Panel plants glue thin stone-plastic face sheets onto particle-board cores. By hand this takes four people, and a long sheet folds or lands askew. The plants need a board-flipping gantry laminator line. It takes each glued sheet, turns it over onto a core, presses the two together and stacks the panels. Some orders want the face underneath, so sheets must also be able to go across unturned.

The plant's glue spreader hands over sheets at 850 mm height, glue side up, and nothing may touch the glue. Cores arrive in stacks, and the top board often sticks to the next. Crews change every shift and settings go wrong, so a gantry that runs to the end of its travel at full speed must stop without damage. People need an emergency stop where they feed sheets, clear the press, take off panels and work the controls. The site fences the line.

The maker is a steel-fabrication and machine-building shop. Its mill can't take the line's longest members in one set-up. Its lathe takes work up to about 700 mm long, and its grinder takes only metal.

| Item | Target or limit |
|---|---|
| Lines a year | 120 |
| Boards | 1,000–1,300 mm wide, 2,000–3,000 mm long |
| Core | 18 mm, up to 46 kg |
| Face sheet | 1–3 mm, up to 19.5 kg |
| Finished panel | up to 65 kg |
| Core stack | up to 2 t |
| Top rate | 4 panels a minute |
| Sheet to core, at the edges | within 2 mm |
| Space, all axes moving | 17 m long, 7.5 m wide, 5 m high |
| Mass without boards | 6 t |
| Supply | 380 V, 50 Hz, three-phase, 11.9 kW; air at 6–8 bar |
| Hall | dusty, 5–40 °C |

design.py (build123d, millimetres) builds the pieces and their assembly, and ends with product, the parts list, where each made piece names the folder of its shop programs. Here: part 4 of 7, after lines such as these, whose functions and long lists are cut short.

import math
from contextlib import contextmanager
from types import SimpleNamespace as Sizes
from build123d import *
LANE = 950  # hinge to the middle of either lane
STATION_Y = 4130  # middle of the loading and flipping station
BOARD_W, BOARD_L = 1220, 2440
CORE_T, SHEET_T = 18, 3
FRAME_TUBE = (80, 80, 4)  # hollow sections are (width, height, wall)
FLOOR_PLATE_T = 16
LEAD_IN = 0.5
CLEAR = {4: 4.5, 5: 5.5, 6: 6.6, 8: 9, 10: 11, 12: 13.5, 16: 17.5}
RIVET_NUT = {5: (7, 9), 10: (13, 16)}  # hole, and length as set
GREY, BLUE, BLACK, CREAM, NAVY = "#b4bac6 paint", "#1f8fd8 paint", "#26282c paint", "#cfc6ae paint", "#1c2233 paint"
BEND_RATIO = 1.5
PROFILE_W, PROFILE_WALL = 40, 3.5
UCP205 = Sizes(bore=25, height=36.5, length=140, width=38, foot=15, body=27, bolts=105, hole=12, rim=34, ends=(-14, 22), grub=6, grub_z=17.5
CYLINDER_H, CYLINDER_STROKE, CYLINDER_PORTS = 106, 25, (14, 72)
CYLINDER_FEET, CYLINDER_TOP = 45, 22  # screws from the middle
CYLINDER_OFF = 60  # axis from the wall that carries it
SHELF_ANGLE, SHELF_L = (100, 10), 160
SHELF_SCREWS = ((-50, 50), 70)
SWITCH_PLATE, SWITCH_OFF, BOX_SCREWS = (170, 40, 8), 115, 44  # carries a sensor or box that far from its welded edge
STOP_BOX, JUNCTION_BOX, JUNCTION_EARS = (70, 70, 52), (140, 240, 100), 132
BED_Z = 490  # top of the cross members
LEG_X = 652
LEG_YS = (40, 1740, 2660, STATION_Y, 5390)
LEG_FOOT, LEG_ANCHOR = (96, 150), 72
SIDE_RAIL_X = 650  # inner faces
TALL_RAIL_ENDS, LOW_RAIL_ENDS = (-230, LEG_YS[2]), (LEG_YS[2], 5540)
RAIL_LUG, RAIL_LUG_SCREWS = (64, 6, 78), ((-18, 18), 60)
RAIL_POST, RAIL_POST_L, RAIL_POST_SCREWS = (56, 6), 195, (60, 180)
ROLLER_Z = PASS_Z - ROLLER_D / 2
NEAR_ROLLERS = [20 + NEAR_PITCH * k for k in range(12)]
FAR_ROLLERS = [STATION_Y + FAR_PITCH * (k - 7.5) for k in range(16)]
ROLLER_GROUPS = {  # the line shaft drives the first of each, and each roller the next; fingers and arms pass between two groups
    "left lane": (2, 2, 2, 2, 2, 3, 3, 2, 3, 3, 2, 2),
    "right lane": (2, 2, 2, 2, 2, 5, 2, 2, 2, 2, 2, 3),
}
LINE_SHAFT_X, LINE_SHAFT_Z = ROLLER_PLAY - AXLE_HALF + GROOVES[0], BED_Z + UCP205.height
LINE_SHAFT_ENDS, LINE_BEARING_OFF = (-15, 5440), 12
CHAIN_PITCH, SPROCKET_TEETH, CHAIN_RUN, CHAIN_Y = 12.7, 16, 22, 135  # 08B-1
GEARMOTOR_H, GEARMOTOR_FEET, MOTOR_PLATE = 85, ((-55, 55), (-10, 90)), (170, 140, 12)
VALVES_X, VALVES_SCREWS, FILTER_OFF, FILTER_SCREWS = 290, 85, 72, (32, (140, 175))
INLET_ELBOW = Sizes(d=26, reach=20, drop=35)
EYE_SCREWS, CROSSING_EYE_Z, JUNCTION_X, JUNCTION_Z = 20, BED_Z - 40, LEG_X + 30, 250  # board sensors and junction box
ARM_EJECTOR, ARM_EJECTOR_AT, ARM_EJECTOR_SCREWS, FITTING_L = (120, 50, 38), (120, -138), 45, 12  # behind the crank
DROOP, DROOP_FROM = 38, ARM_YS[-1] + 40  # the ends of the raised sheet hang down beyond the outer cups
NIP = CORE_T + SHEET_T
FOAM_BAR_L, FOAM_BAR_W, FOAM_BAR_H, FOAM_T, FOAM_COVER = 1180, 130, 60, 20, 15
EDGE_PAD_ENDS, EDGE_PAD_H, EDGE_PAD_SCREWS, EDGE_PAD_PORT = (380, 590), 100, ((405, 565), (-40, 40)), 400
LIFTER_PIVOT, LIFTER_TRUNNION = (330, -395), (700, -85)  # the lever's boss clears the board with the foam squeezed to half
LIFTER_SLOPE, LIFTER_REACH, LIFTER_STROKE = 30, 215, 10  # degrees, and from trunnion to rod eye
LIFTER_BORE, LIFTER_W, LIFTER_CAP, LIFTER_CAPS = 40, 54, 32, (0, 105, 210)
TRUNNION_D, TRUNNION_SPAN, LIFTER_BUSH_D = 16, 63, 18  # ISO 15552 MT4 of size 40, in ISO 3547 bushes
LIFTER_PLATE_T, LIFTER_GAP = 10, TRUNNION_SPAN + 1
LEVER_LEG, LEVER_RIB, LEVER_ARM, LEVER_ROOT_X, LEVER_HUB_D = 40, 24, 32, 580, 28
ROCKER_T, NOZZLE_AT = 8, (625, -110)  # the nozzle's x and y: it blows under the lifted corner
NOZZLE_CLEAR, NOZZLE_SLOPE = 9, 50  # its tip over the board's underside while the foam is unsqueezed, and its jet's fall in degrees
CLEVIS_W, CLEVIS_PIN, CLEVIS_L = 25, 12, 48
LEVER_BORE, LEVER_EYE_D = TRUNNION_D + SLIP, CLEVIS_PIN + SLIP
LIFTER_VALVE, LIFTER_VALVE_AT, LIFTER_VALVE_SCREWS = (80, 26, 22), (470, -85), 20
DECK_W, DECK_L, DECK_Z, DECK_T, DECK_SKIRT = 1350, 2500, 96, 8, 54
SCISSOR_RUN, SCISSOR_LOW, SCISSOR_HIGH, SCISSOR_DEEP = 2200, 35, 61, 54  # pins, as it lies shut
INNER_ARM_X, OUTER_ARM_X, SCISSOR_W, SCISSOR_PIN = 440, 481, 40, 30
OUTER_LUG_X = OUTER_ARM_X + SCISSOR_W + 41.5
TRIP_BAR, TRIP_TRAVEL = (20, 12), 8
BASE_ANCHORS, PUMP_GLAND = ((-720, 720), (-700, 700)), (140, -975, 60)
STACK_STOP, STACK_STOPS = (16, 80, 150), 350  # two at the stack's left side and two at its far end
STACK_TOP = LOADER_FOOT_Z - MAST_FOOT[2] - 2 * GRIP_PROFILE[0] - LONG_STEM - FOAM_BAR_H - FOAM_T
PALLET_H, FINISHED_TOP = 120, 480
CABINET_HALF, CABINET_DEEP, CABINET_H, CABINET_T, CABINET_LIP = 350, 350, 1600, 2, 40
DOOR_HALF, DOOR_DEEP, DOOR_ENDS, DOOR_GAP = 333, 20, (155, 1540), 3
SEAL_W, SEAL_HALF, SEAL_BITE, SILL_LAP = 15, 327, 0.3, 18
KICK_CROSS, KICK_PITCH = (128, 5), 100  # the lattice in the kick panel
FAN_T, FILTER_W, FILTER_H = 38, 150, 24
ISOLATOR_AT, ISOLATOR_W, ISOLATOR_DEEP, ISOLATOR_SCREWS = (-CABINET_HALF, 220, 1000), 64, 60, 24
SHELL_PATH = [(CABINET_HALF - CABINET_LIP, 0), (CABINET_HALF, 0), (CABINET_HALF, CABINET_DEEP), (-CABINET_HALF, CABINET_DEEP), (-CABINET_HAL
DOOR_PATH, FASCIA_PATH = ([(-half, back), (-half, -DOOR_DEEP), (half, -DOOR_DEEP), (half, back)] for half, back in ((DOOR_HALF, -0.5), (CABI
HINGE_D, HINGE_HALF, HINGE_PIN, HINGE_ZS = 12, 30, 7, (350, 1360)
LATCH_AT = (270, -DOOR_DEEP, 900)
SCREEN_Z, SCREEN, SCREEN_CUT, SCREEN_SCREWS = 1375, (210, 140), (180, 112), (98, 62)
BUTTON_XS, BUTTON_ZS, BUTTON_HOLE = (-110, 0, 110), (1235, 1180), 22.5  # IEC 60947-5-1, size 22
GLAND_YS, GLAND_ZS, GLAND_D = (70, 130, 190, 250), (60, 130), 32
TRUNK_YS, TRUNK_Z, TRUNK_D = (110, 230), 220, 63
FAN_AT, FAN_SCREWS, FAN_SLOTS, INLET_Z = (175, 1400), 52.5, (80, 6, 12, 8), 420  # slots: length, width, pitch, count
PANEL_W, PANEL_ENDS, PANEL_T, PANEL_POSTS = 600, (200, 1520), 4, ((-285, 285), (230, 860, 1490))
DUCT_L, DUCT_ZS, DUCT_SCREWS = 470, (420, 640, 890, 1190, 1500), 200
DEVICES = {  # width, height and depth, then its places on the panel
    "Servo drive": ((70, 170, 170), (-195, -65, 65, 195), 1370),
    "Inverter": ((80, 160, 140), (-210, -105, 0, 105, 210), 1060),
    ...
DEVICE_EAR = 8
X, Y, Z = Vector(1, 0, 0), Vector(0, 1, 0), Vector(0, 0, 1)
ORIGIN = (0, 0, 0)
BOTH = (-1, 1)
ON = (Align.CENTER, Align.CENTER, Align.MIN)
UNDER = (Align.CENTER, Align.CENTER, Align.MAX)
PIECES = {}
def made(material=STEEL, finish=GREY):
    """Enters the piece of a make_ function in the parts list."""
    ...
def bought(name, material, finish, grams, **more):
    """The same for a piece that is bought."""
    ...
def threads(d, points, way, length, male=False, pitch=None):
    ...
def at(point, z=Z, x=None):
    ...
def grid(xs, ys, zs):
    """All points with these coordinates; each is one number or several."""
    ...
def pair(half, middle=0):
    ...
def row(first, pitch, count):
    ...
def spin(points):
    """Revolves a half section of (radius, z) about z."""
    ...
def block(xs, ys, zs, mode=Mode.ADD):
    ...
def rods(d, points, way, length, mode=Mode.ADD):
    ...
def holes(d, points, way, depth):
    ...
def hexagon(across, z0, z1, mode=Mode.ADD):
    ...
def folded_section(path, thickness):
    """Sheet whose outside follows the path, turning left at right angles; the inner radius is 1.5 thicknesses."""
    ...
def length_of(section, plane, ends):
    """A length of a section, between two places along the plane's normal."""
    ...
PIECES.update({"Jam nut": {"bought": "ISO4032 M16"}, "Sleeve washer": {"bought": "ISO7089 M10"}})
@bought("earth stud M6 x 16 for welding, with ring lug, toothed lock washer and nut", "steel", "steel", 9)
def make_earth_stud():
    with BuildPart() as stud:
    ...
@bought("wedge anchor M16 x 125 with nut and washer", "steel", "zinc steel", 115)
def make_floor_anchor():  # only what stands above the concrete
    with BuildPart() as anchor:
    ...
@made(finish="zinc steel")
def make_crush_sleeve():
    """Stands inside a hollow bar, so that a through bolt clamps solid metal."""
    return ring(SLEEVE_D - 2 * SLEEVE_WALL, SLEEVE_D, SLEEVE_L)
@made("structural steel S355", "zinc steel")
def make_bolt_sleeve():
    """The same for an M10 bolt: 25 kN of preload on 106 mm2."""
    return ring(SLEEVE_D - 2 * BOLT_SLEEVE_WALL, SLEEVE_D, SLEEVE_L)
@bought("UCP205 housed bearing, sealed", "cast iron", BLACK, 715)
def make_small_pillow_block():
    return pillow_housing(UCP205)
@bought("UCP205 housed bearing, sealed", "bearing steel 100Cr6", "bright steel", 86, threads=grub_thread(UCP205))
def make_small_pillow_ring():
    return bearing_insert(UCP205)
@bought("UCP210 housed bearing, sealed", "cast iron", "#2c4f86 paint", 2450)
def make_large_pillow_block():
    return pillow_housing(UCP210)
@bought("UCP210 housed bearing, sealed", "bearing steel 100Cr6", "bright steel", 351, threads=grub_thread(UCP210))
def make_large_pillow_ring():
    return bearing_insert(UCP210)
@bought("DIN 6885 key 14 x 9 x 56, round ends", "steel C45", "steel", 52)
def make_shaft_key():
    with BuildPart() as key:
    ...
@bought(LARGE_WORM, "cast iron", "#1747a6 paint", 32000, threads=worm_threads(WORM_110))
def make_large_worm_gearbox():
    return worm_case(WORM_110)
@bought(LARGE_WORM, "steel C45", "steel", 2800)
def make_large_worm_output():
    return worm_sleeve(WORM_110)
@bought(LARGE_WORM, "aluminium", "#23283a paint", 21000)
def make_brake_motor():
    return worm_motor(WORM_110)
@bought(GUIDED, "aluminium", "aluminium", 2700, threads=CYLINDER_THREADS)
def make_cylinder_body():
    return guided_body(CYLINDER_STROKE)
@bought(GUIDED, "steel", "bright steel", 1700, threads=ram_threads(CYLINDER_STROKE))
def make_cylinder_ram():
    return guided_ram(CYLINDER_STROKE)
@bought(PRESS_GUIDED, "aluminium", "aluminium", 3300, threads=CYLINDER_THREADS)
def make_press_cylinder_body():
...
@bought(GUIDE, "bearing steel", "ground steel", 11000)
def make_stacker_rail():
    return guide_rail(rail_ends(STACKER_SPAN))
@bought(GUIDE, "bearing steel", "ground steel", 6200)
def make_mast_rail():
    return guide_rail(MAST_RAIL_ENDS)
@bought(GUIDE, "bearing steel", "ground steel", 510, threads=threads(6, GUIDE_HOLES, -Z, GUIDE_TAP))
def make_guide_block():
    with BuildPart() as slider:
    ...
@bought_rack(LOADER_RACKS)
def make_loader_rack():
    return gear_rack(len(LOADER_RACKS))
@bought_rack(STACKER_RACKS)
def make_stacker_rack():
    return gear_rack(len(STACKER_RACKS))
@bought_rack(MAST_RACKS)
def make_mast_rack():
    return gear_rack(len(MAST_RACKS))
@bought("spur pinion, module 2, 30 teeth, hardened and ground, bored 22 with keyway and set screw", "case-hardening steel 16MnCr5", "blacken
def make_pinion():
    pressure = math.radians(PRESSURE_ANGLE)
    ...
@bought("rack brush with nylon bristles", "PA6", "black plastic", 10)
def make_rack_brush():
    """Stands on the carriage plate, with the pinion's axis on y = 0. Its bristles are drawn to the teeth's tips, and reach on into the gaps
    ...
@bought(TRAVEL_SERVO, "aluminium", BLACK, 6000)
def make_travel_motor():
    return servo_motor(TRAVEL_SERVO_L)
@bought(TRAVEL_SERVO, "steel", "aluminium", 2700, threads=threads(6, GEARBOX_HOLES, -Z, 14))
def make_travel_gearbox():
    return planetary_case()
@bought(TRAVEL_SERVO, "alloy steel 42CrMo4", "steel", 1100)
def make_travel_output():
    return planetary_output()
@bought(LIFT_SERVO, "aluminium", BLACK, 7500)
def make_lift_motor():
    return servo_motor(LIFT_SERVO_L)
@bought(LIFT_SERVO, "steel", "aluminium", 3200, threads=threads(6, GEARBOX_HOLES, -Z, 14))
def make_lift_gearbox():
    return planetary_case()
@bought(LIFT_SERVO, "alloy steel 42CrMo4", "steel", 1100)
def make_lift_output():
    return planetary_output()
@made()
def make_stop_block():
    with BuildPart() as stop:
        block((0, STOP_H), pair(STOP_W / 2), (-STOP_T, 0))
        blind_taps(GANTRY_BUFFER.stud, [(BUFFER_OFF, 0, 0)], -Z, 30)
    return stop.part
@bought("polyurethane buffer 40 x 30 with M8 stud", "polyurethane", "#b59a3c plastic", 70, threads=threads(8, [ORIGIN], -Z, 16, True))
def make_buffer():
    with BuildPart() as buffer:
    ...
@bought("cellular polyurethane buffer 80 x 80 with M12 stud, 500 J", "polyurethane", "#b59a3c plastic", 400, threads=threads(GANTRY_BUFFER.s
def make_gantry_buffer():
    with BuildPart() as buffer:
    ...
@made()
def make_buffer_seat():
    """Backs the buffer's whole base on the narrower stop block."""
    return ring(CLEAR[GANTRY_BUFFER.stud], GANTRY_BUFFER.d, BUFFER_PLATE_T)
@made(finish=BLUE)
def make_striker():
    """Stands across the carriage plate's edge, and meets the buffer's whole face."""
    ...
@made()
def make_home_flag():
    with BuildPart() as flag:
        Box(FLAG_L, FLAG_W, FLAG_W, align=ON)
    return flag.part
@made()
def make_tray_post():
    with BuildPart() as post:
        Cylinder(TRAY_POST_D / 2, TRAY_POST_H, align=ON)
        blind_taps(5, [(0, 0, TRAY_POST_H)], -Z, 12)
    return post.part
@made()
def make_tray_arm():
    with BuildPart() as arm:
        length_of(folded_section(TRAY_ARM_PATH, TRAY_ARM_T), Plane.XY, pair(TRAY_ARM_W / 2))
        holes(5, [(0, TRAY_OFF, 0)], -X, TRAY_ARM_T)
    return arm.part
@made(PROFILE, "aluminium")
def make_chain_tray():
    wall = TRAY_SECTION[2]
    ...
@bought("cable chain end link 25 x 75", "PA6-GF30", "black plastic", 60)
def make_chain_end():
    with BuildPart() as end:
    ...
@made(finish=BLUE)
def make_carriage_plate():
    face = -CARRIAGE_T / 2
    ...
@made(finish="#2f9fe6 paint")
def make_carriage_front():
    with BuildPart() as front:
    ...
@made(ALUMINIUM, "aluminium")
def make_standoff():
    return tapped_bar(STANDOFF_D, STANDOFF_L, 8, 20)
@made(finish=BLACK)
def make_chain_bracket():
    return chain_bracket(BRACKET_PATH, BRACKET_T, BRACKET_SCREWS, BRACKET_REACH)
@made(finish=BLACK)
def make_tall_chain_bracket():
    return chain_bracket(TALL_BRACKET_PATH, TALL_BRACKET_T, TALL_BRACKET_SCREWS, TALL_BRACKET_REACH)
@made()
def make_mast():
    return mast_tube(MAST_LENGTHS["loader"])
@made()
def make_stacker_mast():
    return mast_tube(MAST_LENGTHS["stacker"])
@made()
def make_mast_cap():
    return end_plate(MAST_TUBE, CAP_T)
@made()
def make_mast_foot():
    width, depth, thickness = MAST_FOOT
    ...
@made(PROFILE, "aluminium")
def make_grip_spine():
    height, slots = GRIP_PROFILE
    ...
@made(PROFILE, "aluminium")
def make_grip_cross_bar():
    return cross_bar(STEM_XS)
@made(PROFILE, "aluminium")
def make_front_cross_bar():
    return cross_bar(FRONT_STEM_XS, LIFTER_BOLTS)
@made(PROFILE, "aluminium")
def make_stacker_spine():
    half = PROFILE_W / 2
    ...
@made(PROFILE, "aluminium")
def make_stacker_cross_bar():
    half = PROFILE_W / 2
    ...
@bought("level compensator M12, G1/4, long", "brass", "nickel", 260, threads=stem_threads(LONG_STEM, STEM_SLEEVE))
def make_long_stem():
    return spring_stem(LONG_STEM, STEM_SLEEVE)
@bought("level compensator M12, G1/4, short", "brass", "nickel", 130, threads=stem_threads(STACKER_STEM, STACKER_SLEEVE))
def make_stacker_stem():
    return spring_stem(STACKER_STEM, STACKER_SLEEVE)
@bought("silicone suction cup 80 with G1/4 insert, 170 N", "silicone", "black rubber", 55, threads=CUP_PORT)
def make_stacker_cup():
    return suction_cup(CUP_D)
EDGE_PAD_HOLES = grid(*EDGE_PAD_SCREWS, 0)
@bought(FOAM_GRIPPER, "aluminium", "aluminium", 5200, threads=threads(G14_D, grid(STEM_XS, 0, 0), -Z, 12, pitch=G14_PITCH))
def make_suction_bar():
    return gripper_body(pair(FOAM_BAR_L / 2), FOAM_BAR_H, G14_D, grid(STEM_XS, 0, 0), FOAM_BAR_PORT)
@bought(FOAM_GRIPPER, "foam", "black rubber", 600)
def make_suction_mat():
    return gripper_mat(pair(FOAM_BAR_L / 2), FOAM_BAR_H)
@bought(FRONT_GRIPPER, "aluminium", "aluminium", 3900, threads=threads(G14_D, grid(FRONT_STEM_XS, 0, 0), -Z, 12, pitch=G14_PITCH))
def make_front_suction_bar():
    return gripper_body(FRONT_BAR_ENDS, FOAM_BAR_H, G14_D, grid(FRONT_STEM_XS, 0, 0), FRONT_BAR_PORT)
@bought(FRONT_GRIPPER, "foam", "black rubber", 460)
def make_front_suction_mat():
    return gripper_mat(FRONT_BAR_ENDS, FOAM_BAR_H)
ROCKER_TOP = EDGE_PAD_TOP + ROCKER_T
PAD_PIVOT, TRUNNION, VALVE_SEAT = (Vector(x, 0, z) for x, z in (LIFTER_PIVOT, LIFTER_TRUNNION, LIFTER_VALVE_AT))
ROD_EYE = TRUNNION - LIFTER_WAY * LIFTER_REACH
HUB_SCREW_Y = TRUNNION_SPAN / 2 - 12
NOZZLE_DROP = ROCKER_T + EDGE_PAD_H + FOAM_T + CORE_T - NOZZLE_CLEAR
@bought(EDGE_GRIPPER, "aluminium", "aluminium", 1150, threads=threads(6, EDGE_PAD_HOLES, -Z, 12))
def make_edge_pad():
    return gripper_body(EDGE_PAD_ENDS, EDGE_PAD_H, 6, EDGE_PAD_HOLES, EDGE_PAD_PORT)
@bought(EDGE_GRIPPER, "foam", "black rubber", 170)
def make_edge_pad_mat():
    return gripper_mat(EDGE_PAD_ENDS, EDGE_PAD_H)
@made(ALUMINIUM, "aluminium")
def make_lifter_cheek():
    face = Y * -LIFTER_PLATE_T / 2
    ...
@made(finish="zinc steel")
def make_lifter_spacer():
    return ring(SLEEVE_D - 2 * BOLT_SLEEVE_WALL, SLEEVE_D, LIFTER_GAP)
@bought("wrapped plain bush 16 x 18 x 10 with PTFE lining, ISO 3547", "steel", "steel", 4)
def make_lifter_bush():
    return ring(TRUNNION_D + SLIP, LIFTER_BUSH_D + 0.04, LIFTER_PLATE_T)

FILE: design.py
@made(finish=BLACK)
def make_lifter_lever():
    """Its leg reaches down beside the pad, so that the pad turns about a line close to the board and doesn't scrub."""
    pivot, eye, root = Vector(LIFTER_PIVOT), Vector(ROD_EYE.X, ROD_EYE.Z), Vector(LEVER_ROOT_X, ROCKER_TOP + LEVER_ARM / 2)
    with BuildPart() as lever:
        with BuildSketch(Plane.XZ):
            with Locations(pivot):
                Circle(LEVER_HUB_D / 2 + LIFTER_PLATE_T)
                Rectangle(LEVER_LEG, ROCKER_TOP + LEVER_RIB - pivot.Y, align=(Align.CENTER, Align.MIN))
            with Locations((pivot.X, ROCKER_TOP)):
                Rectangle(root.X - pivot.X, LEVER_RIB, align=Align.MIN)
            SlotCenterPoint((root + eye) / 2, eye, LEVER_ARM)
        extrude(amount=LIFTER_PLATE_T / 2, both=True)
        holes(LEVER_HUB_D + 0.3, [PAD_PIVOT - Y * LIFTER_PLATE_T / 2], Y, LIFTER_PLATE_T)
        holes(LEVER_EYE_D, [ROD_EYE - Y * LIFTER_PLATE_T / 2], Y, LIFTER_PLATE_T)
    return lever.part


@made(finish=BLACK)
def make_lever_hub():
    with BuildPart() as hub:
        Cylinder(LEVER_HUB_D / 2, TRUNNION_SPAN)
        Cylinder(LEVER_BORE / 2, TRUNNION_SPAN, mode=Mode.SUBTRACT)
        holes(6, [(0, 0, HUB_SCREW_Y)], X, LEVER_HUB_D)
    return hub.part


@made("steel C45", "steel")
def make_lever_pin():
    with BuildPart() as pin:
        Cylinder(TRUNNION_D / 2, LIFTER_GAP + 2 * LIFTER_PLATE_T + 4)
    return pin.part


@made(finish=BLACK)
def make_rocker_plate():
    left, right, nozzle = EDGE_PAD_ENDS[0] - FOAM_COVER, EDGE_PAD_ENDS[1] + FOAM_COVER, Vector(NOZZLE_AT)
    with BuildPart() as plate:
        with BuildSketch():
            with Locations(((left + right) / 2, 0)):
                RectangleRounded(right - left, FOAM_BAR_W, 6)
            SlotCenterPoint((nozzle + EDGE_PAD_HOLES[2]) / 2, nozzle, LEVER_ARM)
        extrude(amount=ROCKER_T)
        holes(CLEAR[6], EDGE_PAD_HOLES, Z, ROCKER_T)
        holes(12, [nozzle], Z, ROCKER_T)
    return plate.part


@bought(f"side-blowing air nozzle on a tube, jet {NOZZLE_SLOPE} degrees down, M12", "aluminium", "aluminium", 45, threads=threads(12, [ORIGIN], -Z, 20, True))
def make_air_nozzle():
    with BuildPart() as nozzle:
        spin([(0, 24), (7, 24), (7, 0), (6, 0), (6, -20), (5, -20), (5, -NOZZLE_DROP), (0, -NOZZLE_DROP)])
        hexagon(19, 0, 8)
        holes(6, [(0, 0, 24)], -Z, NOZZLE_DROP + 22)
        holes(2, [(0, 0, 3 - NOZZLE_DROP)], -X.rotate(Axis.Y, -NOZZLE_SLOPE), 8)
    return nozzle.part


LIFTER_CYLINDER = "tandem air cylinder 40 x 10 with front trunnion, long rod, clevis and flow controls, 1400 N at 6 bar"
PISTON_T, PISTON_Z = 20, LIFTER_CAP / 2

@bought(LIFTER_CYLINDER, "aluminium", "#74776f anodised aluminium", 1500)
def make_lifter_body():  # one of its two pistons is drawn
    """Its trunnions lie on y, and its rod points along -z."""
    with BuildPart() as body:
        Cylinder(LIFTER_BORE / 2 + 3, LIFTER_CAPS[-1], align=ON)
        with BuildSketch(*[Plane.XY.offset(z) for z in LIFTER_CAPS]):
            RectangleRounded(LIFTER_W, LIFTER_W, 5)
        extrude(amount=LIFTER_CAP / 2, both=True)
        rods(6, grid(pair(19), pair(19), 0), Z, LIFTER_CAPS[-1] + LIFTER_CAP / 2 + 5)  # tie rods
        rods(LEVER_HUB_D, [(0, -TRUNNION_SPAN / 2, 0)], Y, TRUNNION_SPAN)
        rods(TRUNNION_D, [(0, -TRUNNION_SPAN / 2 - TRUNNION_D, 0)], Y, TRUNNION_SPAN + 2 * TRUNNION_D)
        rods(16, grid(-LIFTER_W / 2, 0, LIFTER_CAPS[:-1]), -X, FITTING_L)  # flow controls
        rods(16, [(0, 0, LIFTER_CAPS[-1] + LIFTER_CAP / 2)], Z, FITTING_L)
        holes(LIFTER_BORE, [(0, 0, PISTON_Z)], Z, PISTON_T + LIFTER_STROKE)
        holes(TRUNNION_D + 0.1, [(0, 0, PISTON_Z)], -Z, LIFTER_CAP)
    return body.part


@bought(LIFTER_CYLINDER, "steel", "bright steel", 700)
def make_lifter_rod():
    top, fork = PISTON_Z + LIFTER_STROKE, CLEVIS_L - LIFTER_REACH
    with BuildPart() as rod:
        block(pair(CLEVIS_W / 2), pair(CLEVIS_W / 2), (-LIFTER_REACH - 14, fork))
        block(pair(CLEVIS_W / 2), pair(CLEVIS_PIN / 2), pair(CLEVIS_L / 2, -LIFTER_REACH), Mode.SUBTRACT)
        holes(CLEVIS_PIN + 0.05, [(0, -CLEVIS_W / 2, -LIFTER_REACH)], Y, CLEVIS_W)
        rods(TRUNNION_D, [(0, 0, fork)], Z, top - fork)
        rods(LIFTER_BORE - 0.1, [(0, 0, top)], Z, PISTON_T)
    return rod.part


@bought("shoulder screw 12 x 25, M10, ISO 7379", "steel", "blackened steel", 45, threads=threads(10, [(0, 0, -CLEVIS_W)], -Z, 16, True))
def make_clevis_screw():
    with BuildPart() as screw:
        spin([(0, 9), (9, 9), (9, 0), (CLEVIS_PIN / 2, 0), (CLEVIS_PIN / 2, -CLEVIS_W), (5, -CLEVIS_W), (5, -CLEVIS_W - 16), (0, -CLEVIS_W - 16)])
        hexagon(6, 4, 9, Mode.SUBTRACT)
    return screw.part


@bought("5/2 solenoid valve G1/8 with push-in fittings, 24 V DC 3 W", "aluminium", "#1c6f80 anodised aluminium", 130)
def make_lifter_valve():
    _, width, thickness = LIFTER_VALVE
    with BuildPart() as valve:
        Box(*LIFTER_VALVE, align=ON)
        chamfer(valve.edges().filter_by(Axis.X), 2)
        rods(12, grid(pair(8), width / 2, thickness / 2), Y, FITTING_L)
        rods(12, [(0, -width / 2, thickness / 2)], -Y, FITTING_L)
        holes(CLEAR[4], grid(pair(LIFTER_VALVE_SCREWS), 0, 0), Z, thickness)
    return valve.part


# ---- Lift platform and boards

LIFT_TABLE = "low scissor lift table 2 t, 2500 x 1350, with hydraulic cylinder wedge drive, 2.2 kW pump motor, normally closed 24 V lowering valve, top limit and safety trip frame"


def scissor_lugs(x, z, floor):
    """Lugs for the fixed pin, inside +-x."""
    for side in BOTH:
        block((side * (x - 41), side * (x - 0.5)), pair(25, -SCISSOR_RUN / 2), (floor, z + math.copysign(24, z - floor)))
    holes(SCISSOR_PIN + 0.1, [(-x, -SCISSOR_RUN / 2, z)], X, 2 * x)


def scissor_tracks(x, z, floor):
    """Slots for the sliding pin, inside +-x."""
    for side in BOTH:
        block((side * (x - 41), side * (x - 0.5)), (SCISSOR_RUN / 2 - 220, SCISSOR_RUN / 2 + 30), (floor, z + math.copysign(24, z - floor)))
    block(pair(x), (SCISSOR_RUN / 2 - 200, SCISSOR_RUN / 2 + 20), pair(SCISSOR_PIN / 2 + 0.05, z), Mode.SUBTRACT)


@bought(LIFT_TABLE, "steel", "#3a4350 paint", 150000)
def make_lift_base():  # without the rams and wedges that spread the arms
    half = OUTER_ARM_X + SCISSOR_W + 60
    with BuildPart() as base:
        block(pair(half), pair(DECK_L / 2 - 30), (0, DECK_T))
        block(pair(INNER_ARM_X - 80), (-450, 950), (0, DECK_T), Mode.SUBTRACT)
        scissor_lugs(INNER_ARM_X, SCISSOR_LOW, 0)
        scissor_tracks(OUTER_LUG_X, SCISSOR_LOW, 0)
        rods(76, grid(pair(200), -950, 44), Y, 480)  # cylinders
        block(pair(120), (-1000, -480), (0, 80))  # pump and tank
        rods(20, [PUMP_GLAND], -X, 20)
        for x, y, _ in grid(*BASE_ANCHORS, 0):
            block((math.copysign(half - 30, x), x + math.copysign(30, x)), pair(30, y), (0, FLOOR_PLATE_T))
        holes(CLEAR[16], grid(*BASE_ANCHORS, 0), Z, FLOOR_PLATE_T)
    return base.part


def scissor_arms(x, near_z, far_z):
    with BuildSketch(Plane.YZ) as arm:
        SlotCenterPoint((0, (near_z + far_z) / 2), (SCISSOR_RUN / 2, far_z), SCISSOR_DEEP)
    for start in (x, -x - SCISSOR_W):
        extrude(Pos(start, 0, 0) * arm.sketch, amount=SCISSOR_W, dir=X)


@bought(LIFT_TABLE, "steel", "#3a4350 paint", 95000)
def make_inner_scissor():
    with BuildPart() as arms:
        scissor_arms(INNER_ARM_X, SCISSOR_LOW, SCISSOR_HIGH)
        rods(SCISSOR_PIN, [(-INNER_ARM_X, -SCISSOR_RUN / 2, SCISSOR_LOW), (-INNER_ARM_X, SCISSOR_RUN / 2, SCISSOR_HIGH)], X, 2 * INNER_ARM_X)
        rods(SCISSOR_PIN, [(-OUTER_ARM_X - SCISSOR_W, 0, DECK_Z / 2)], X, 2 * (OUTER_ARM_X + SCISSOR_W))
    return arms.part


@bought(LIFT_TABLE, "steel", "#3a4350 paint", 80000)
def make_outer_scissor():
    wide = OUTER_ARM_X + SCISSOR_W
    with BuildPart() as arms:
        scissor_arms(OUTER_ARM_X, SCISSOR_HIGH, SCISSOR_LOW)
        for side in BOTH:
            rods(SCISSOR_PIN, [(side * wide, -SCISSOR_RUN / 2, SCISSOR_HIGH), (side * wide, SCISSOR_RUN / 2, SCISSOR_LOW)], X * side, 42)
            block((side * OUTER_ARM_X, side * wide), (SCISSOR_RUN / 2, SCISSOR_RUN / 2 + 70), (SCISSOR_LOW + 4, SCISSOR_LOW + 26))
        block(pair(wide), (SCISSOR_RUN / 2 + 40, SCISSOR_RUN / 2 + 70), (SCISSOR_LOW + 4, SCISSOR_LOW + 26))
        holes(SCISSOR_PIN + 0.1, [(-wide, 0, DECK_Z / 2)], X, 2 * wide)
    return arms.part


@bought(LIFT_TABLE, "steel", "#8f9aa8 paint", 235000)
def make_lift_deck():
    with BuildPart() as deck:
        block(pair(DECK_W / 2), pair(DECK_L / 2), (DECK_Z - DECK_SKIRT, DECK_Z))
        block(pair(DECK_W / 2 - 5), pair(DECK_L / 2 - 5), (0, DECK_Z - DECK_T), Mode.SUBTRACT)
        scissor_lugs(OUTER_LUG_X, SCISSOR_HIGH, DECK_Z)
        scissor_tracks(INNER_ARM_X, SCISSOR_HIGH, DECK_Z)
    return deck.part


@bought(LIFT_TABLE, "aluminium", BLACK, 5000)
def make_trip_frame():  # without its switches, and drawn fast to the deck
    """Hangs under the deck's skirt, to EN 1570-1: a foot that lifts it shuts the lowering valve."""
    width, height = TRIP_BAR
    top = DECK_Z - DECK_SKIRT - TRIP_TRAVEL
    with BuildPart() as frame:
        block(pair(DECK_W / 2), pair(DECK_L / 2), (top - height, top))
        block(pair(DECK_W / 2 - width), pair(DECK_L / 2 - width), (0, top), Mode.SUBTRACT)
        rods(10, grid(pair(DECK_W / 2 - 13), pair(SCISSOR_RUN / 2), top), Z, DECK_Z - DECK_T - top)
    return frame.part


@made()
def make_stack_stop():
    thickness, width, height = STACK_STOP
    with BuildPart() as stop:
        block((0, thickness), pair(width / 2), (0, height))
    return stop.part


def slab(thickness, length=BOARD_L):
    with BuildPart() as board:
        Box(BOARD_W, length, thickness, align=ON)
    return board.part


@bought("stack of particle boards 1220 x 2440", "MDF", "#cf9f72 paint", 1060000, prop=True)
def make_core_stack():
    return slab(STACK_TOP - CORE_T - DECK_Z)


@bought("particle board 1220 x 2440 x 18", "MDF", "#dcc0a2 paint", 35000, prop=True)
def make_core_board():
    return slab(CORE_T)


@bought("stack of laminated panels 1220 x 2440", "MDF", "#a06f4c paint", 850000, prop=True)
def make_finished_stack():
    return slab(FINISHED_TOP - PALLET_H)


@bought("laminated panel 1220 x 2440 x 21", "MDF", "#d3ccc3 paint", 49900, prop=True)
def make_finished_panel():  # on the outfeed
    return slab(NIP)


@bought("board pallet 1220 x 2440", "pine", "#c48f1c paint", 70000, prop=True)
def make_pallet():
    with BuildPart() as pallet:
        Box(BOARD_W, BOARD_L, PALLET_H, align=ON)
        with GridLocations(0, 780, 1, 3):
            Box(BOARD_W, 680, PALLET_H - 25, align=ON, mode=Mode.SUBTRACT)
    return pallet.part


@bought("SPC face sheet 1220 x 2440 x 3", "PVC", "#d3ccc3 plastic", 14900, prop=True)
def make_face_sheet():
    return slab(SHEET_T)


HANGING_SHEET = "SPC face sheet as it hangs on the cups"


@bought(HANGING_SHEET, "PVC", "#d3ccc3 plastic", 11500, prop=True)
def make_raised_sheet():
    return slab(SHEET_T, 2 * DROOP_FROM)


@bought(HANGING_SHEET, "PVC", "#d3ccc3 plastic", 1700, prop=True)
def make_raised_sheet_end():
    with BuildPart() as end:
        block(pair(BOARD_W / 2), (0, BOARD_L / 2 - DROOP_FROM), (0, -SHEET_T))
    return end.part


# ---- Control cabinet

CABINET_GREY = "#b6c3c7 paint"
GLANDS = grid(CABINET_HALF, GLAND_YS, GLAND_ZS)
MAINS_GLAND = (-CABINET_HALF, GLAND_YS[0], GLAND_ZS[0])


@made("steel DC01", CABINET_GREY)
def make_cabinet_shell():
    length, width, pitch, count = FAN_SLOTS
    with BuildPart() as shell:
        length_of(folded_section(SHELL_PATH, CABINET_T), Plane.XY, (CABINET_T, CABINET_H - CABINET_T))
        holes(GLAND_D + 0.5, GLANDS, -X, CABINET_T)
        holes(GLAND_D + 0.5, [MAINS_GLAND], X, CABINET_T)
        holes(TRUNK_D + 0.5, grid(-CABINET_HALF, TRUNK_YS, TRUNK_Z), X, CABINET_T)
        holes(CLEAR[4], grid(-CABINET_HALF, pair(FAN_SCREWS, FAN_AT[0]), pair(FAN_SCREWS, FAN_AT[1]) + pair(FAN_SCREWS, INLET_Z)), X, CABINET_T)
        holes(CLEAR[4], grid(-CABINET_HALF, *(pair(ISOLATOR_SCREWS, v) for v in ISOLATOR_AT[1:])), X, CABINET_T)
        holes(CLEAR[10], [ISOLATOR_AT], X, CABINET_T)
        with BuildSketch(Plane.YZ.offset(-CABINET_HALF)):
            with Locations(FAN_AT, (FAN_AT[0], INLET_Z)), GridLocations(0, pitch, 1, count):
                SlotOverall(length, width)
        extrude(amount=CABINET_T, mode=Mode.SUBTRACT)
    return shell.part


@made("steel DC01", CABINET_GREY)
def make_cabinet_end():
    with BuildPart() as plate:
        block(pair(CABINET_HALF), (-DOOR_DEEP, CABINET_DEEP), (0, CABINET_T))
        fillet(plate.edges().filter_by(Axis.Z), (BEND_RATIO + 1) * CABINET_T)
    return plate.part


def fascia(ends):
    with BuildPart() as panel:
        length_of(folded_section(FASCIA_PATH, CABINET_T), Plane.XY, ends)
    return panel.part


@made("steel DC01", CABINET_GREY)
def make_kick_panel():
    with BuildPart() as panel:
        add(fascia((CABINET_T, DOOR_ENDS[0] - DOOR_GAP)))
        with BuildSketch(Plane.XZ.offset(DOOR_DEEP)):
            with Locations((0, DOOR_ENDS[0] / 2)), GridLocations(KICK_PITCH, 0, 3, 1):
                for side in BOTH:
                    SlotOverall(*KICK_CROSS, rotation=45 * side)
        extrude(amount=-CABINET_T, mode=Mode.SUBTRACT)
    return panel.part


@made("steel DC01", "#6683ad paint")
def make_cabinet_header():
    return fascia((DOOR_ENDS[1] + DOOR_GAP, CABINET_H - CABINET_T))


@made("steel DC01", CABINET_GREY)
def make_cabinet_door():
    with BuildPart() as door:
        length_of(folded_section(DOOR_PATH, CABINET_T), Plane.XY, DOOR_ENDS)
        holes(BUTTON_HOLE, [LATCH_AT, *grid(BUTTON_XS, -DOOR_DEEP, BUTTON_ZS)], Y, CABINET_T)
        holes(CLEAR[4], grid(pair(SCREEN_SCREWS[0]), -DOOR_DEEP, pair(SCREEN_SCREWS[1], SCREEN_Z)), Y, CABINET_T)
        block(pair(SCREEN_CUT[0] / 2), (-DOOR_DEEP, 0), pair(SCREEN_CUT[1] / 2, SCREEN_Z), Mode.SUBTRACT)
    return door.part


def sill(ends):
    """Closes the shell behind a fascia, flush with the lips, so that the seal bears all round."""
    with BuildPart() as plate:
        block(pair(CABINET_HALF - CABINET_LIP), (0, CABINET_T), ends)
    return plate.part


@made("steel DC01", CABINET_GREY)
def make_cabinet_sill():
    return sill((CABINET_T, DOOR_ENDS[0] + SILL_LAP))


@made("steel DC01", CABINET_GREY)
def make_cabinet_lintel():
    return sill((DOOR_ENDS[1] - SILL_LAP, CABINET_H - CABINET_T))


@bought("self-adhesive EPDM foam door seal 15 x 25, squeezed to 18", "foam", "black rubber", 200)
def make_door_seal():
    low, high = DOOR_ENDS
    with BuildPart() as seal:
        block(pair(SEAL_HALF), (CABINET_T - DOOR_DEEP, SEAL_BITE), DOOR_ENDS)
        block(pair(SEAL_HALF - SEAL_W), pair(DOOR_DEEP), (low + SEAL_W, high - SEAL_W), Mode.SUBTRACT)
    return seal.part


def device_screws(name, y):
    (_, height, _), xs, z = DEVICES[name]
    return grid(xs, y, pair(height / 2 + DEVICE_EAR, z))


@made(finish="zinc steel")
def make_mounting_panel():
    with BuildPart() as panel:
        block(pair(PANEL_W / 2), (0, PANEL_T), PANEL_ENDS)
        fillet(panel.edges().filter_by(Axis.Y), 5)
        holes(CLEAR[5], grid(PANEL_POSTS[0], 0, PANEL_POSTS[1]), Y, PANEL_T)
        holes(4, [p for name in DEVICES for p in device_screws(name, 0)] + grid(pair(DUCT_SCREWS), 0, DUCT_ZS), Y, PANEL_T)
    return panel.part


DOOR_HINGE = "weld-on door hinge with knock-in pin, barrel 12, 60 long"


@bought(DOOR_HINGE, "steel", "zinc steel", 19)
def make_hinge_pin():
    with BuildPart() as pin:
        Cylinder(HINGE_PIN / 2, 2 * HINGE_HALF)
        chamfer(pin.edges().group_by(Axis.Z)[0], LEAD_IN)
        rods(HINGE_D - 2, [(0, 0, HINGE_HALF)], Z, 2)
    return pin.part


@bought(DOOR_HINGE, "steel", CABINET_GREY, 18)
def make_hinge_knuckle():
    with BuildPart() as half:
        Cylinder(HINGE_D / 2, HINGE_HALF, align=UNDER)
        block(pair(3), (0, HINGE_D / 2), (0, -HINGE_HALF))  # welding flat
        holes(HINGE_PIN - 0.02, [ORIGIN], -Z, HINGE_HALF)
    return half.part


@bought(DOOR_HINGE, "steel", CABINET_GREY, 18)
def make_hinge_socket():
    with BuildPart() as half:
        Cylinder(HINGE_D / 2, HINGE_HALF, align=ON)
        block((0, HINGE_D / 2), pair(3), (0, HINGE_HALF))  # welding flat
        holes(HINGE_PIN + 0.2, [ORIGIN], Z, HINGE_HALF)
    return half.part


def thin_nut(d, high):
    with BuildPart() as nut:
        hexagon(1.25 * d, -CABINET_T - high, -CABINET_T)
        holes(d, [ORIGIN], -Z, CABINET_T + high)
    return nut.part


def neck_thread(d):
    return threads(d, [ORIGIN], -Z, 14, True, 1.5)


def nut_thread(d):
    return threads(d, [(0, 0, -CABINET_T)], -Z, 6, pitch=1.5)


LATCH = "quarter-turn cabinet latch with lever, key lock and detent"
LATCH_GRIP = DOOR_DEEP + CABINET_T


@bought(LATCH, "zinc", "chrome", 170, threads=neck_thread(22))
def make_latch_housing():
    with BuildPart() as housing:
        block(pair(14), (-100, 16), (0, 8))
        fillet(housing.edges().filter_by(Axis.Z), 6)
        Cylinder(11, LATCH_GRIP - 0.1, align=UNDER)
        holes(12.1, [(0, 0, 8)], -Z, 8 + LATCH_GRIP)
    return housing.part


@bought(LATCH, "steel", "zinc steel", 13, threads=nut_thread(22))
def make_latch_nut():
    return thin_nut(22, 6)


@bought(LATCH, "zinc", "#4a4f55 paint", 120)
def make_latch_lever():
    with BuildPart() as lever:
        with BuildSketch(Plane.XY.offset(18)):
            SlotCenterPoint((-30, 0), (0, 0), 18)
        extrude(amount=9)
        rods(17, [(0, 0, 8.1)], Z, 10)
        rods(12, [(0, 0, -LATCH_GRIP)], Z, LATCH_GRIP + 10)
    return lever.part


@bought(LATCH, "steel", "zinc steel", 42)
def make_latch_tongue():
    with BuildPart() as tongue:
        with BuildSketch(Plane.XY.offset(-LATCH_GRIP)):
            SlotCenterPoint((28, 0), (0, 0), 19)
        extrude(amount=-4)
    return tongue.part


TOUCH_PANEL = "touch panel 7 inch, 24 V 8 W"


@bought(TOUCH_PANEL, "ABS", "#4c6780 plastic", 700, threads=threads(4, grid(*(pair(v) for v in SCREEN_SCREWS), 0), Z, 6))
def make_screen_case():
    with BuildPart() as case:
        with BuildSketch():
            RectangleRounded(*SCREEN, 6)
        extrude(amount=8)
        Box(SCREEN_CUT[0] - 1, SCREEN_CUT[1] - 1, 30, align=UNDER)
        block(pair(77), pair(43), (6, 8), Mode.SUBTRACT)
        holes(4, grid(*(pair(v) for v in SCREEN_SCREWS), 0), Z, 6)
    return case.part


@bought(TOUCH_PANEL, "glass", "white plastic", 33)
def make_screen_glass():
    with BuildPart() as glass:
        block(pair(77), pair(43), (6, 7))
    return glass.part


CONTROLS = "panel control of the 22 mm range with head, ring nut and two contact or lamp blocks, 24 V"


@bought(CONTROLS, "PA6", "black plastic", 14, threads=neck_thread(22))
def make_button_barrel():
    with BuildPart() as barrel:
        spin([(0, -14), (11, -14), (11, 0), (15, 0), (15, 8), (13, 10), (9, 10), (9, 4), (0, 4)])
    return barrel.part


@bought(CONTROLS, "PA6", "grey plastic", 2, threads=nut_thread(22))
def make_button_nut():
    return thin_nut(22, 6)


@bought(CONTROLS, "PA6", "grey plastic", 30)
def make_contact_block():
    with BuildPart() as contacts:
        block(pair(15), pair(20), (-10, -24))
        holes(22, [ORIGIN], -Z, 14)  # clips onto the barrel
        block(pair(10), pair(19), (-24, -50))
        holes(6, grid(pair(5), pair(14), -50), Z, 3)  # terminals
    return contacts.part


def button_head(d, stem, height):
    with BuildPart() as head:
        rods(d, [(0, 0, 10 + stem)], Z, height)
        fillet(head.edges().group_by(Axis.Z)[-1], height / 2)
        rods(18, [(0, 0, 4)], Z, stem + 7)
    return head.part


@bought(CONTROLS, "PC", "#8c2434 plastic", 4)
def make_red_lens():
    return button_head(25, 0, 7)


@bought(CONTROLS, "PC", "#2aa890 plastic", 2)
def make_green_button():
    return button_head(24, 0, 4)


@bought(CONTROLS, "PA6", "#e02a36 plastic", 20)
def make_emergency_stop_head():
    return button_head(40, 9, 16)


@bought(CONTROLS, "PA6", "black plastic", 5)
def make_selector_knob():
    with BuildPart() as knob:
        add(button_head(24, 0, 4))
        block(pair(3), pair(13), (11, 28))
    return knob.part


def gland(d, bore):
    with BuildPart() as body:
        Cylinder(d / 2, 14, align=UNDER)
        hexagon(1.25 * d, 0, 8)
        Cylinder(0.6 * d, 32, align=ON)
        holes(bore, [(0, 0, 32)], -Z, 46)
    return body.part


@bought("conduit gland M32 with lock nut", "PA6", "black plastic", 25, threads=neck_thread(GLAND_D))
def make_gland():
    return gland(GLAND_D, 26)


@bought("conduit gland M32 with lock nut", "PA6", "black plastic", 4, threads=nut_thread(GLAND_D))
def make_gland_nut():
    return thin_nut(GLAND_D, 6)


@bought("conduit gland M63 with lock nut", "PA6", "black plastic", 100, threads=neck_thread(TRUNK_D))
def make_trunk_gland():
    return gland(TRUNK_D, 55)


@bought("conduit gland M63 with lock nut", "PA6", "black plastic", 15, threads=nut_thread(TRUNK_D))
def make_trunk_gland_nut():
    return thin_nut(TRUNK_D, 6)


FAN_HOLES = grid(pair(FAN_SCREWS), pair(FAN_SCREWS), 0)


@bought("cabinet fan 120 x 38 with finger guard, 24 V 6 W", "PBT-GF30", "black plastic", 300)
def make_cabinet_fan():  # drawn as one piece
    with BuildPart() as fan:
        with BuildSketch():
            RectangleRounded(120, 120, 6)
            Circle(57, mode=Mode.SUBTRACT)
            Circle(24)
            with PolarLocations(40, 7):
                Rectangle(38, 2)
        extrude(amount=FAN_T)
        holes(CLEAR[4], FAN_HOLES, Z, FAN_T)
    return fan.part


@bought("louvred air filter 150 with mat, IP54", "ABS", "#c9cdd0 plastic", 160, threads=threads(4, FAN_HOLES, Z, 12))
def make_cabinet_filter():  # without its mat
    with BuildPart() as grille:
        Box(FILTER_W, FILTER_W, FILTER_H, align=ON)
        fillet(grille.edges().filter_by(Axis.Z), 6)
        Box(92, 130, FILTER_H - 3, align=ON, mode=Mode.SUBTRACT)
        with GridLocations(0, 14, 1, 9):
            Box(92, 9, FILTER_H, align=ON, mode=Mode.SUBTRACT)
        holes(4, FAN_HOLES, Z, 12)
    return grille.part


ISOLATOR = "main switch, three poles 380 V 63 A, for wall mounting, with padlockable handle and detent, IP65"
ISOLATOR_HOLES = grid(pair(ISOLATOR_SCREWS), pair(ISOLATOR_SCREWS), -CABINET_T)


@bought(ISOLATOR, "PA6", "grey plastic", 260, threads=threads(4, ISOLATOR_HOLES, -Z, 12))
def make_isolator_body():
    with BuildPart() as body:
        block(pair(ISOLATOR_W / 2), pair(ISOLATOR_W / 2), (-CABINET_T, -ISOLATOR_DEEP))
        holes(8.1, [ORIGIN], -Z, 22)
        holes(4, ISOLATOR_HOLES, -Z, 12)
    return body.part


@bought(ISOLATOR, "PC", "#e6c21e plastic", 25)
def make_isolator_plate():
    with BuildPart() as plate:
        Box(ISOLATOR_W, ISOLATOR_W, 5, align=ON)
        fillet(plate.edges().filter_by(Axis.Z), 4)
        holes(8.1, [ORIGIN], Z, 5)
        holes(CLEAR[4], ISOLATOR_HOLES, Z, 5 + CABINET_T)
    return plate.part


@bought(ISOLATOR, "PA6", "#e02a36 plastic", 25)
def make_isolator_handle():
    with BuildPart() as handle:
        rods(46, [(0, 0, 5.1)], Z, 8)
        block(pair(6), pair(22), (10, 32))
        rods(8, [(0, 0, -20)], Z, 26)
        holes(8, [(-6, 12, 22)], X, 12)  # for the padlock
    return handle.part


def device(name):
    """A case with an ear above and below, terminals at both ends of its front, and a display between them."""
    width, height, depth = DEVICES[name][0]
    poles = int(width / 12)
    with BuildPart() as case:
        block(pair(width / 2), (-4, 0), pair(height / 2 + 2 * DEVICE_EAR))
        block(pair(width / 2), (12 - depth, 0), pair(height / 2))
        block(pair(width / 2), (-depth, 0), pair(height / 2 - 14))
        block(pair(width / 2 - 8), (-depth, 1 - depth), (0, height / 2 - 18), Mode.SUBTRACT)
        holes(6, grid(row(5 - 5 * poles, 10, poles), 12 - depth, pair(height / 2 - 7)), Y, 5)
        holes(CLEAR[4], grid(0, 0, pair(height / 2 + DEVICE_EAR)), -Y, 4)
    return case.part


@bought("servo amplifier 1.5 kW 380 V, 5.4 A, 14 A peak, with braking resistor and brake output", "PC-ABS", "#2b2e33 plastic", 1700)
def make_servo_drive():
    return device("Servo drive")


@bought("frequency inverter 2.2 kW 380 V, 5.1 A, 9 A peak, with braking resistor and brake relay", "PC-ABS", "#3a3f47 plastic", 1400)
def make_inverter():
    return device("Inverter")


@bought("PLC 24 V, 40 inputs, 40 outputs, four pulse axes, fieldbus master", "PC-ABS", "#d9dbd6 plastic", 1200)
def make_controller():
    return device("Controller")


@bought("two-channel safety relay 24 V with monitored reset, feedback loop, and contacts that open at once and after 0.5 s", "PC-ABS", "#e6c21e plastic", 300)
def make_safety_relay():
    return device("Safety relay")


@bought("power supply 380 V to 24 V 20 A, with fused outputs", "aluminium", "aluminium", 1500)
def make_power_supply():
    return device("Power supply")


@bought("main circuit breaker, three poles 380 V 40 A", "PC-ABS", "#d9dbd6 plastic", 700)
def make_main_breaker():
    return device("Main breaker")


@bought("contactor, three poles 380 V 32 A, coil 24 V", "PC-ABS", "#565b62 plastic", 450)
def make_contactor():
    return device("Contactor")


@bought("circuit breaker, three poles 380 V 6 A", "PC-ABS", "#d9dbd6 plastic", 280)
def make_motor_breaker():
    return device("Motor breaker")


@bought("circuit breaker, three poles 380 V 16 A", "PC-ABS", "#d9dbd6 plastic", 340)
def make_branch_breaker():
    return device("Branch breaker")


@bought("row of 36 three-level terminals 4 mm2 with earth bar", "PA6", "grey plastic", 800)
def make_terminal_row():
    return device("Terminal row")


@bought("slotted wiring duct 30 x 50", "PVC", "grey plastic", 150)
def make_wiring_duct():
    with BuildPart() as duct:
        block(pair(DUCT_L / 2), (-50, 0), pair(15))
        block(pair(DUCT_L / 2), (-50, -2), pair(13), Mode.SUBTRACT)
        with Locations((0, -50, 0)), GridLocations(25, 0, 19, 1):
            Box(8, 76, 30, mode=Mode.SUBTRACT)
        holes(CLEAR[4], grid(pair(DUCT_SCREWS), 0, 0), -Y, 2)
    return duct.part


# ======== Putting it together: each copy is placed, joined and entered in the order as it is fitted. Welds are MIG; earth studs are shot on.

PLACES, PORTS, BODIES, JOINS, ORDER = {}, {}, {"frame": []}, [], []
JOINTS, COUPLES, DRIVES, STOPS, LOOPS, TOOLS, ANCHORED, CABLES, BENDS = [], [], [], [], [], [], [], [], []
NOW = {"place": Location(), "body": "frame", "steps": ORDER}
FASTENERS = {"Cap screw": "ISO4762", "Countersunk screw": "ISO10642", "Bolt": "ISO4017", "Set screw": "ISO4026"}


@contextmanager
def within(place=Location(), body=None):
    """What follows is placed from there, and belongs to that body."""
    before = NOW["place"], NOW["body"]
    NOW.update(place=NOW["place"] * place, body=body or NOW["body"])
    yield
    NOW["place"], NOW["body"] = before


def point(p):
    return [round(v, 3) for v in (NOW["place"] * Pos(Vector(p))).position]


def direction(way):
    return [round(v, 6) for v in (NOW["place"] * Pos(Vector(way))).position - NOW["place"].position]


def spot(p, body=None):
    return Sizes(body=body or NOW["body"], at=Vector(point(p)))


def port(name, p, *moves):
    """Notes where a cable or tube ends, and its last moves, from there outward."""
    PORTS.setdefault(name, []).append([spot(sum(moves[:k], Vector(p))) for k in range(len(moves) + 1)])


def motor_port(name, d, length, place):
    with within(place):
        port(name, (0.76 * d, 0, -0.38 * length), X * 50)


def step(names, way, travel, beside=None):
    """In a narrow place, things are first brought in from "beside"."""
    NOW["steps"].append({"put": names, "path": [direction(way * travel), direction(beside)]} if beside else {"put": names, "from": direction(way), "travel": travel})


@contextmanager
def aside(name, way=Z, travel=300, beside=None):
    """What follows is built on a bench, and then comes in from that way."""
    outer, name = NOW["steps"], f"{name} {sum(map(len, PLACES.values()))}"
    NOW["steps"] = []
    yield
    outer.append({"group": name, "steps": NOW["steps"]})
    NOW["steps"] = outer
    step(["@" + name], way, travel, beside)


def new_copy(piece, place, body=None):
    PLACES.setdefault(piece, []).append(NOW["place"] * (place if isinstance(place, Location) else Pos(Vector(place))))
    name = f"{piece}-{len(PLACES[piece])}"
    BODIES.setdefault(body or NOW["body"], []).append(name)
    return name


def put(piece, places=ORIGIN, way=Z, travel=100, body=None, beside=None, **joins):
    """Fits one copy, or a list of copies, from that way; weld=, press= and the like name what each is joined to."""
    several = isinstance(places, list)
    names = [new_copy(piece, place, body) for place in (places if several else [places])]
    step(names, way, travel, beside)
    for kind, others in joins.items():
        JOINS.extend([name, other, kind] for name in names for other in (others if isinstance(others, list) else [others]))
    return names if several else names[0]


def put_unit(parts, way, travel=100):
    """Fits the parts of one bought unit together; each is (piece, place) or (piece, place, body)."""
    names = [new_copy(*part) for part in parts]
    step(names, way, travel)
    return names


def wind(piece, place):
    """A belt or chain that is laid round its wheels and closed there."""
    name = new_copy(piece, place)
    NOW["steps"].append({"put": [name], "in_place": "wound"})
    return name

def screws(d, length, points, out, kind="Cap screw", body=None, beside=None, sunk=0):
    """Screws in tapped holes go in with medium thread locker."""
    piece = f"{kind} M{d}x{length}"
    PIECES[piece] = {"bought": f"{FASTENERS[kind]} M{d}x{length}"}
    return put(piece, [at(p, out) for p in points], out, sunk + length + 5, body, beside)


def nuts(d, points, out, travel=35, beside=None):
    PIECES[f"Lock nut M{d}"] = {"bought": f"ISO7040 M{d}"}
    put(f"Lock nut M{d}", [at(p, out) for p in points], out, travel, beside=beside)


def rivet_nuts(d, points, wall):
    """Threads for a wall that is too thin to tap."""
    piece, length = f"Rivet nut M{d}", RIVET_NUT[d][1]
    PIECES[piece] = {"bought": f"blind rivet nut M{d}, reduced head", "material": "steel", "finish": "zinc steel", "threads": threads(d, [(0, 0, d - length)], -Z, d)}
    put(piece, points, Z, length + 5, crimp=wall)


def earth_stud(name, metal, place):
    with within(place):
        put("Earth stud", ORIGIN, Z, 30, weld=metal)
        port(name, (18, 0, 4), X * 15, Z * 15)


def air_ports(valve, points, out, *moves):
    """Where a cylinder's two tubes and the cable of its reed switches end."""
    for k, p in enumerate(points):
        port(valve, p, out * (25 + 10 * k), *moves)


def anchors(plates, points, beside=None):
    ANCHORED.extend([*plates, *put("Floor anchor", points, Z, 40, beside=beside)])


SHEET_ENDS = {"near sheet end": DROOP, "far sheet end": DROOP}  # the sheet lies flat


def joint(name, kind, where, axis, on=None, after=None, **more):
    """A joint that moves the body of the same name. The raised sheet's ends droop only while it hangs on the comb."""
    first = {"sheet.slide": 0, "sheet.turn": 0} if name in SHEET_ENDS else SHEET_ENDS | (after or {})
    JOINTS.append({"name": name, "type": kind, "on": on or NOW["body"], "moves": name, "at": point(where), "axis": direction(axis), "after": first, **more})
    return name


def drive(name, by, rated, peak, speed, brake=False):
    DRIVES.append({"joint": name, "by": by, "rated": rated, "peak": peak, "speed": speed, "brake": brake})


def housed_bearing(housing, insert, size, place, shaft_body, way, travel):
    """Slides a housed bearing along its shaft and runs its grub screw down."""
    put_unit([(housing, place), (insert, place, shaft_body)], way, travel)
    with within(place):
        screws(size.grub, size.grub, [(0, size.bore / 2 + size.grub, size.grub_z)], Y, "Set screw", shaft_body)


def lift_cylinder(moving, screw, unit="Cylinder", out=0, tubes=()):
    """A guided cylinder on its shelf, against a wall at x = 0, with its ram that far out."""
    put("Cylinder shelf", ORIGIN, Z, 200)
    screws(8, screw, grid(SHELF_ANGLE[1], *SHELF_SCREWS), X)
    seat = Vector(CYLINDER_OFF, 0, SHELF_ANGLE[1])
    cylinder = put_unit([(f"{unit} body", seat), (f"{unit} ram", seat + Z * out, moving)], Z, 200)
    screws(10, 25, grid(CYLINDER_OFF, pair(CYLINDER_FEET), 0), -Z)
    air_ports(moving, [seat + p for p in (*grid(0, -84, CYLINDER_PORTS), (0, -81, 43))], -Y, *tubes)
    return cylinder


def copies(piece, shape):
    return [place * shape for place in PLACES[piece]]


def roller(name, y, kind, turning=("tube", "head")):
    """A roller on a hinge of its own, lowered into its frame; gives its head."""
    seat = at((0, y, ROLLER_Z), X)
    joint(name, "hinge", seat.position, -X)
    return put_unit([(f"{kind} axle", seat), *[(f"{kind} {part}", seat, name) for part in turning]], Z)[-1]


CROSSING_EYE = at((0, -FRAME_TUBE[0] / 2, CROSSING_EYE_Z), Z, -Y)  # stops a board of 2440 midway over the belts
JUNCTION_PLATE = at((JUNCTION_X, -FRAME_TUBE[0] / 2, JUNCTION_Z + JUNCTION_EARS), X, -Y)
JUNCTION_PLACE = at((JUNCTION_X - LANE, LEG_YS[2] - FRAME_TUBE[0] / 2 - SWITCH_OFF, JUNCTION_Z), X, Y)


def leg_frame(y, post, junction):
    half = FRAME_TUBE[1] / 2
    with within(Pos(0, y, 0)):
        with aside("leg frame"):
            member = put("Front member" if y == LEG_YS[0] else "Cross member", (0, 0, BED_Z - half))
            if y == LEG_YS[0]:
                put("Motor plate", (MOTOR_X, -y, BED_Z), weld=member)
            if y == LEG_YS[2]:
                put("Switch plate", CROSSING_EYE, -Y, weld=member)
            for side in BOTH:
                leg = put("Lane leg", (side * LEG_X, 0, 0), -Z, weld=member)
                ANCHORED.append(put("Leg foot", (side * LEG_X, 0, 0), -Z, weld=leg))
                put("Tube cap", at((side * CROSS_HALF, 0, BED_Z - half), X * side, Y), X * side, weld=member)
                if junction and side > 0:
                    put("Switch plate", JUNCTION_PLATE, -Y, weld=leg)
                if post and side > 0:
                    put("Rail post", at((SIDE_RAIL_X, -RAIL_POST[0] / 2, BED_Z), Z, Y), weld=member)
                else:
                    put("Rail lug", at((side * SIDE_RAIL_X, 0, BED_Z), Z, X * -side), weld=member)
            rivet_nuts(10, grid(*LINE_BEARING_BOLTS, BED_Z), member)
            if y in (LEG_YS[0], STATION_Y):
                rivet_nuts(5, grid(pair(EYE_SCREWS) if y == STATION_Y else pair(VALVES_SCREWS, VALVES_X), 0, BED_Z), member)
        if y == LEG_YS[2]:
            earth_stud("line earth", ANCHORED[-1], at((LEG_X + 30, LEG_ANCHOR, FLOOR_PLATE_T), Z, Y))
        anchors([], grid(pair(LEG_X), LEG_ANCHOR, FLOOR_PLATE_T))


def sprocket(place, side, body):
    with within(place, body):
        wheel = put("Sprocket", ORIGIN, side, 200)
        for way in (X, Y):
            screws(8, 10, [way * 22.5 + Z * SPROCKET_SCREW_Z], way, "Set screw")
    return wheel


def board_sensor(place, name, *moves, screw=16):
    with within(place):
        put("Board sensor")
        screws(5, screw, grid(pair(EYE_SCREWS), 0, 4), Z)
        port(name, (0, -15, 20), Y * -50, *moves)


def lane_frame(x):
    with within(Pos(x, 0, 0)):
        for y in LEG_YS:
            leg_frame(y, post=y in LEG_YS[:2], junction=x < 0 and y == LEG_YS[2])
        for side, tall in zip(BOTH, ("Drive side rail", "Free side rail")):
            with within(at((side * (SIDE_RAIL_X + PROFILE_W / 2), 0, BED_Z), Z, Y)):
                rail = put(tall, ORIGIN, Z, 300)
                put("Low side rail", ORIGIN, Z, 300)
                put("Rail cap", (TALL_RAIL_ENDS[0], 0, 0), -X, press=rail)
            lugs = [y + s for y in (LEG_YS if side < 0 else LEG_YS[2:]) for s in RAIL_LUG_SCREWS[0]]
            screws(8, 30, grid(side * (SIDE_RAIL_X - RAIL_LUG[1]), lugs, BED_Z + RAIL_LUG_SCREWS[1]), X * -side, "Bolt")
        for y in LEG_YS[:2]:
            with within(at((SIDE_RAIL_X, y - RAIL_POST[0] / 2, BED_Z), Z, Y)):
                screws(8, 30, grid(FILTER_SCREWS[0], RAIL_POST[1], RAIL_POST_SCREWS), Y)
                if x < 0 and y == LEG_YS[0]:
                    put("Air regulator", ORIGIN, -X, 300)
                    screws(5, 10, grid(-3, *FILTER_SCREWS), -X)
                    port("air inlet", ELBOW_CORNER - Z * INLET_ELBOW.drop, Z * -35)
                    port("regulator", AIR_OUT, Y * 35)
        put("Valve manifold", (VALVES_X, LEG_YS[0], BED_Z))
        screws(5, 30, grid(pair(VALVES_SCREWS, VALVES_X), LEG_YS[0], BED_Z + 20), Z)
        port("valves", (VALVES_X + 15, LEG_YS[0] + 45, BED_Z + 40), Y * 40, Z * -60)
        board_sensor(Pos(0, LEG_YS[2], 0) * CROSSING_EYE * Pos(SWITCH_OFF, 0, 0), "sensors", Z * -CROSSING_EYE_Z)
        board_sensor(Pos(0, STATION_Y, BED_Z), "sensors", Z * -BED_Z)
    if x < 0:
        with within(JUNCTION_PLACE):
            put("Junction box")
            screws(5, 16, grid(pair(BOX_SCREWS), JUNCTION_EARS, 4), Z)
            for gland_at in JUNCTION_GLANDS:
                port("junction", Vector(gland_at) - Y * JUNCTION_GLAND_L, Y * -70)
            port("junction conduit", Vector(JUNCTION_MOUTH) - Y * JUNCTION_GLAND_L)


ROLLER_YS = NEAR_ROLLERS + FAR_ROLLERS
MOTOR_Z = BED_Z + MOTOR_PLATE[2] + GEARMOTOR_H
MOTOR_X = LINE_SHAFT_X + math.sqrt((CHAIN_RUN * CHAIN_PITCH) ** 2 - (MOTOR_Z - LINE_SHAFT_Z) ** 2)


def lane_drive(name, x):
    """Line shaft, gearmotor and chain; gives the spool under each driven roller."""
    output, spools = f"{name} gearmotor", {}
    driven_ys = [ROLLER_YS[sum(ROLLER_GROUPS[name][:k])] for k in range(len(ROLLER_GROUPS[name]))]
    run = Vector(MOTOR_X - LINE_SHAFT_X, 0, MOTOR_Z - LINE_SHAFT_Z).normalized()
    with within(Pos(x, 0, 0)):
        with within(Pos(LINE_SHAFT_X, 0, LINE_SHAFT_Z)):
            joint(name, "hinge", (0, LEG_YS[2], 0), Y)
            with aside("line shaft"):
                put("Line shaft", at(ORIGIN, Y), body=name)
                for y in sorted([CHAIN_Y, *driven_ys, *[leg + LINE_BEARING_OFF for leg in LEG_YS]], reverse=True):
                    far = y - LINE_SHAFT_ENDS[0] + 50
                    if y == CHAIN_Y:
                        driven = sprocket(at((0, y, 0), Y, run), -Z, name)
                    elif y in driven_ys:
                        spools[y] = put("Spool", at((0, y, 0), Y, Z), -Y, far, name)
                        screws(6, 10, [(0, y + SPOOL_SCREW, UCP205.bore / 2 + 10)], Z, "Set screw", name)
                    else:
                        housed_bearing("Small pillow block", "Small pillow ring", UCP205, at((0, y, 0), Y, -X), name, -Y, far)
        screws(10, 35, grid(LINE_BEARING_BOLTS[0], [y + LINE_BEARING_OFF for y in LEG_YS], BED_Z + UCP205.foot), Z)
        with within(Pos(MOTOR_X, 0, MOTOR_Z)):
            joint(output, "hinge", (0, LEG_YS[0], 0), Y)
            motor, _, shaft = put_unit([("Lane motor", ORIGIN), ("Lane gearbox", ORIGIN), ("Lane output", ORIGIN, output)], Z, 300)
            screws(8, 35, grid(*GEARMOTOR_FEET, 12 - GEARMOTOR_H), Z)
            nuts(8, grid(*GEARMOTOR_FEET, BED_Z - MOTOR_Z), -Z)
            motor_port(name, *LANE_MOTOR)
            driver = sprocket(at((0, CHAIN_Y, 0), Y, run), Z, output)
        chain = wind("Drive chain", at((LINE_SHAFT_X, CHAIN_Y, LINE_SHAFT_Z), Y, run))
    COUPLES.append({"follows": output, "drive": name, "between": [driver, driven], "belt": chain})
    drive(name, [motor, shaft], 24, 50, 840)  # 0.4 kW x 0.9 at 140 rpm: 26 m/min
    return spools
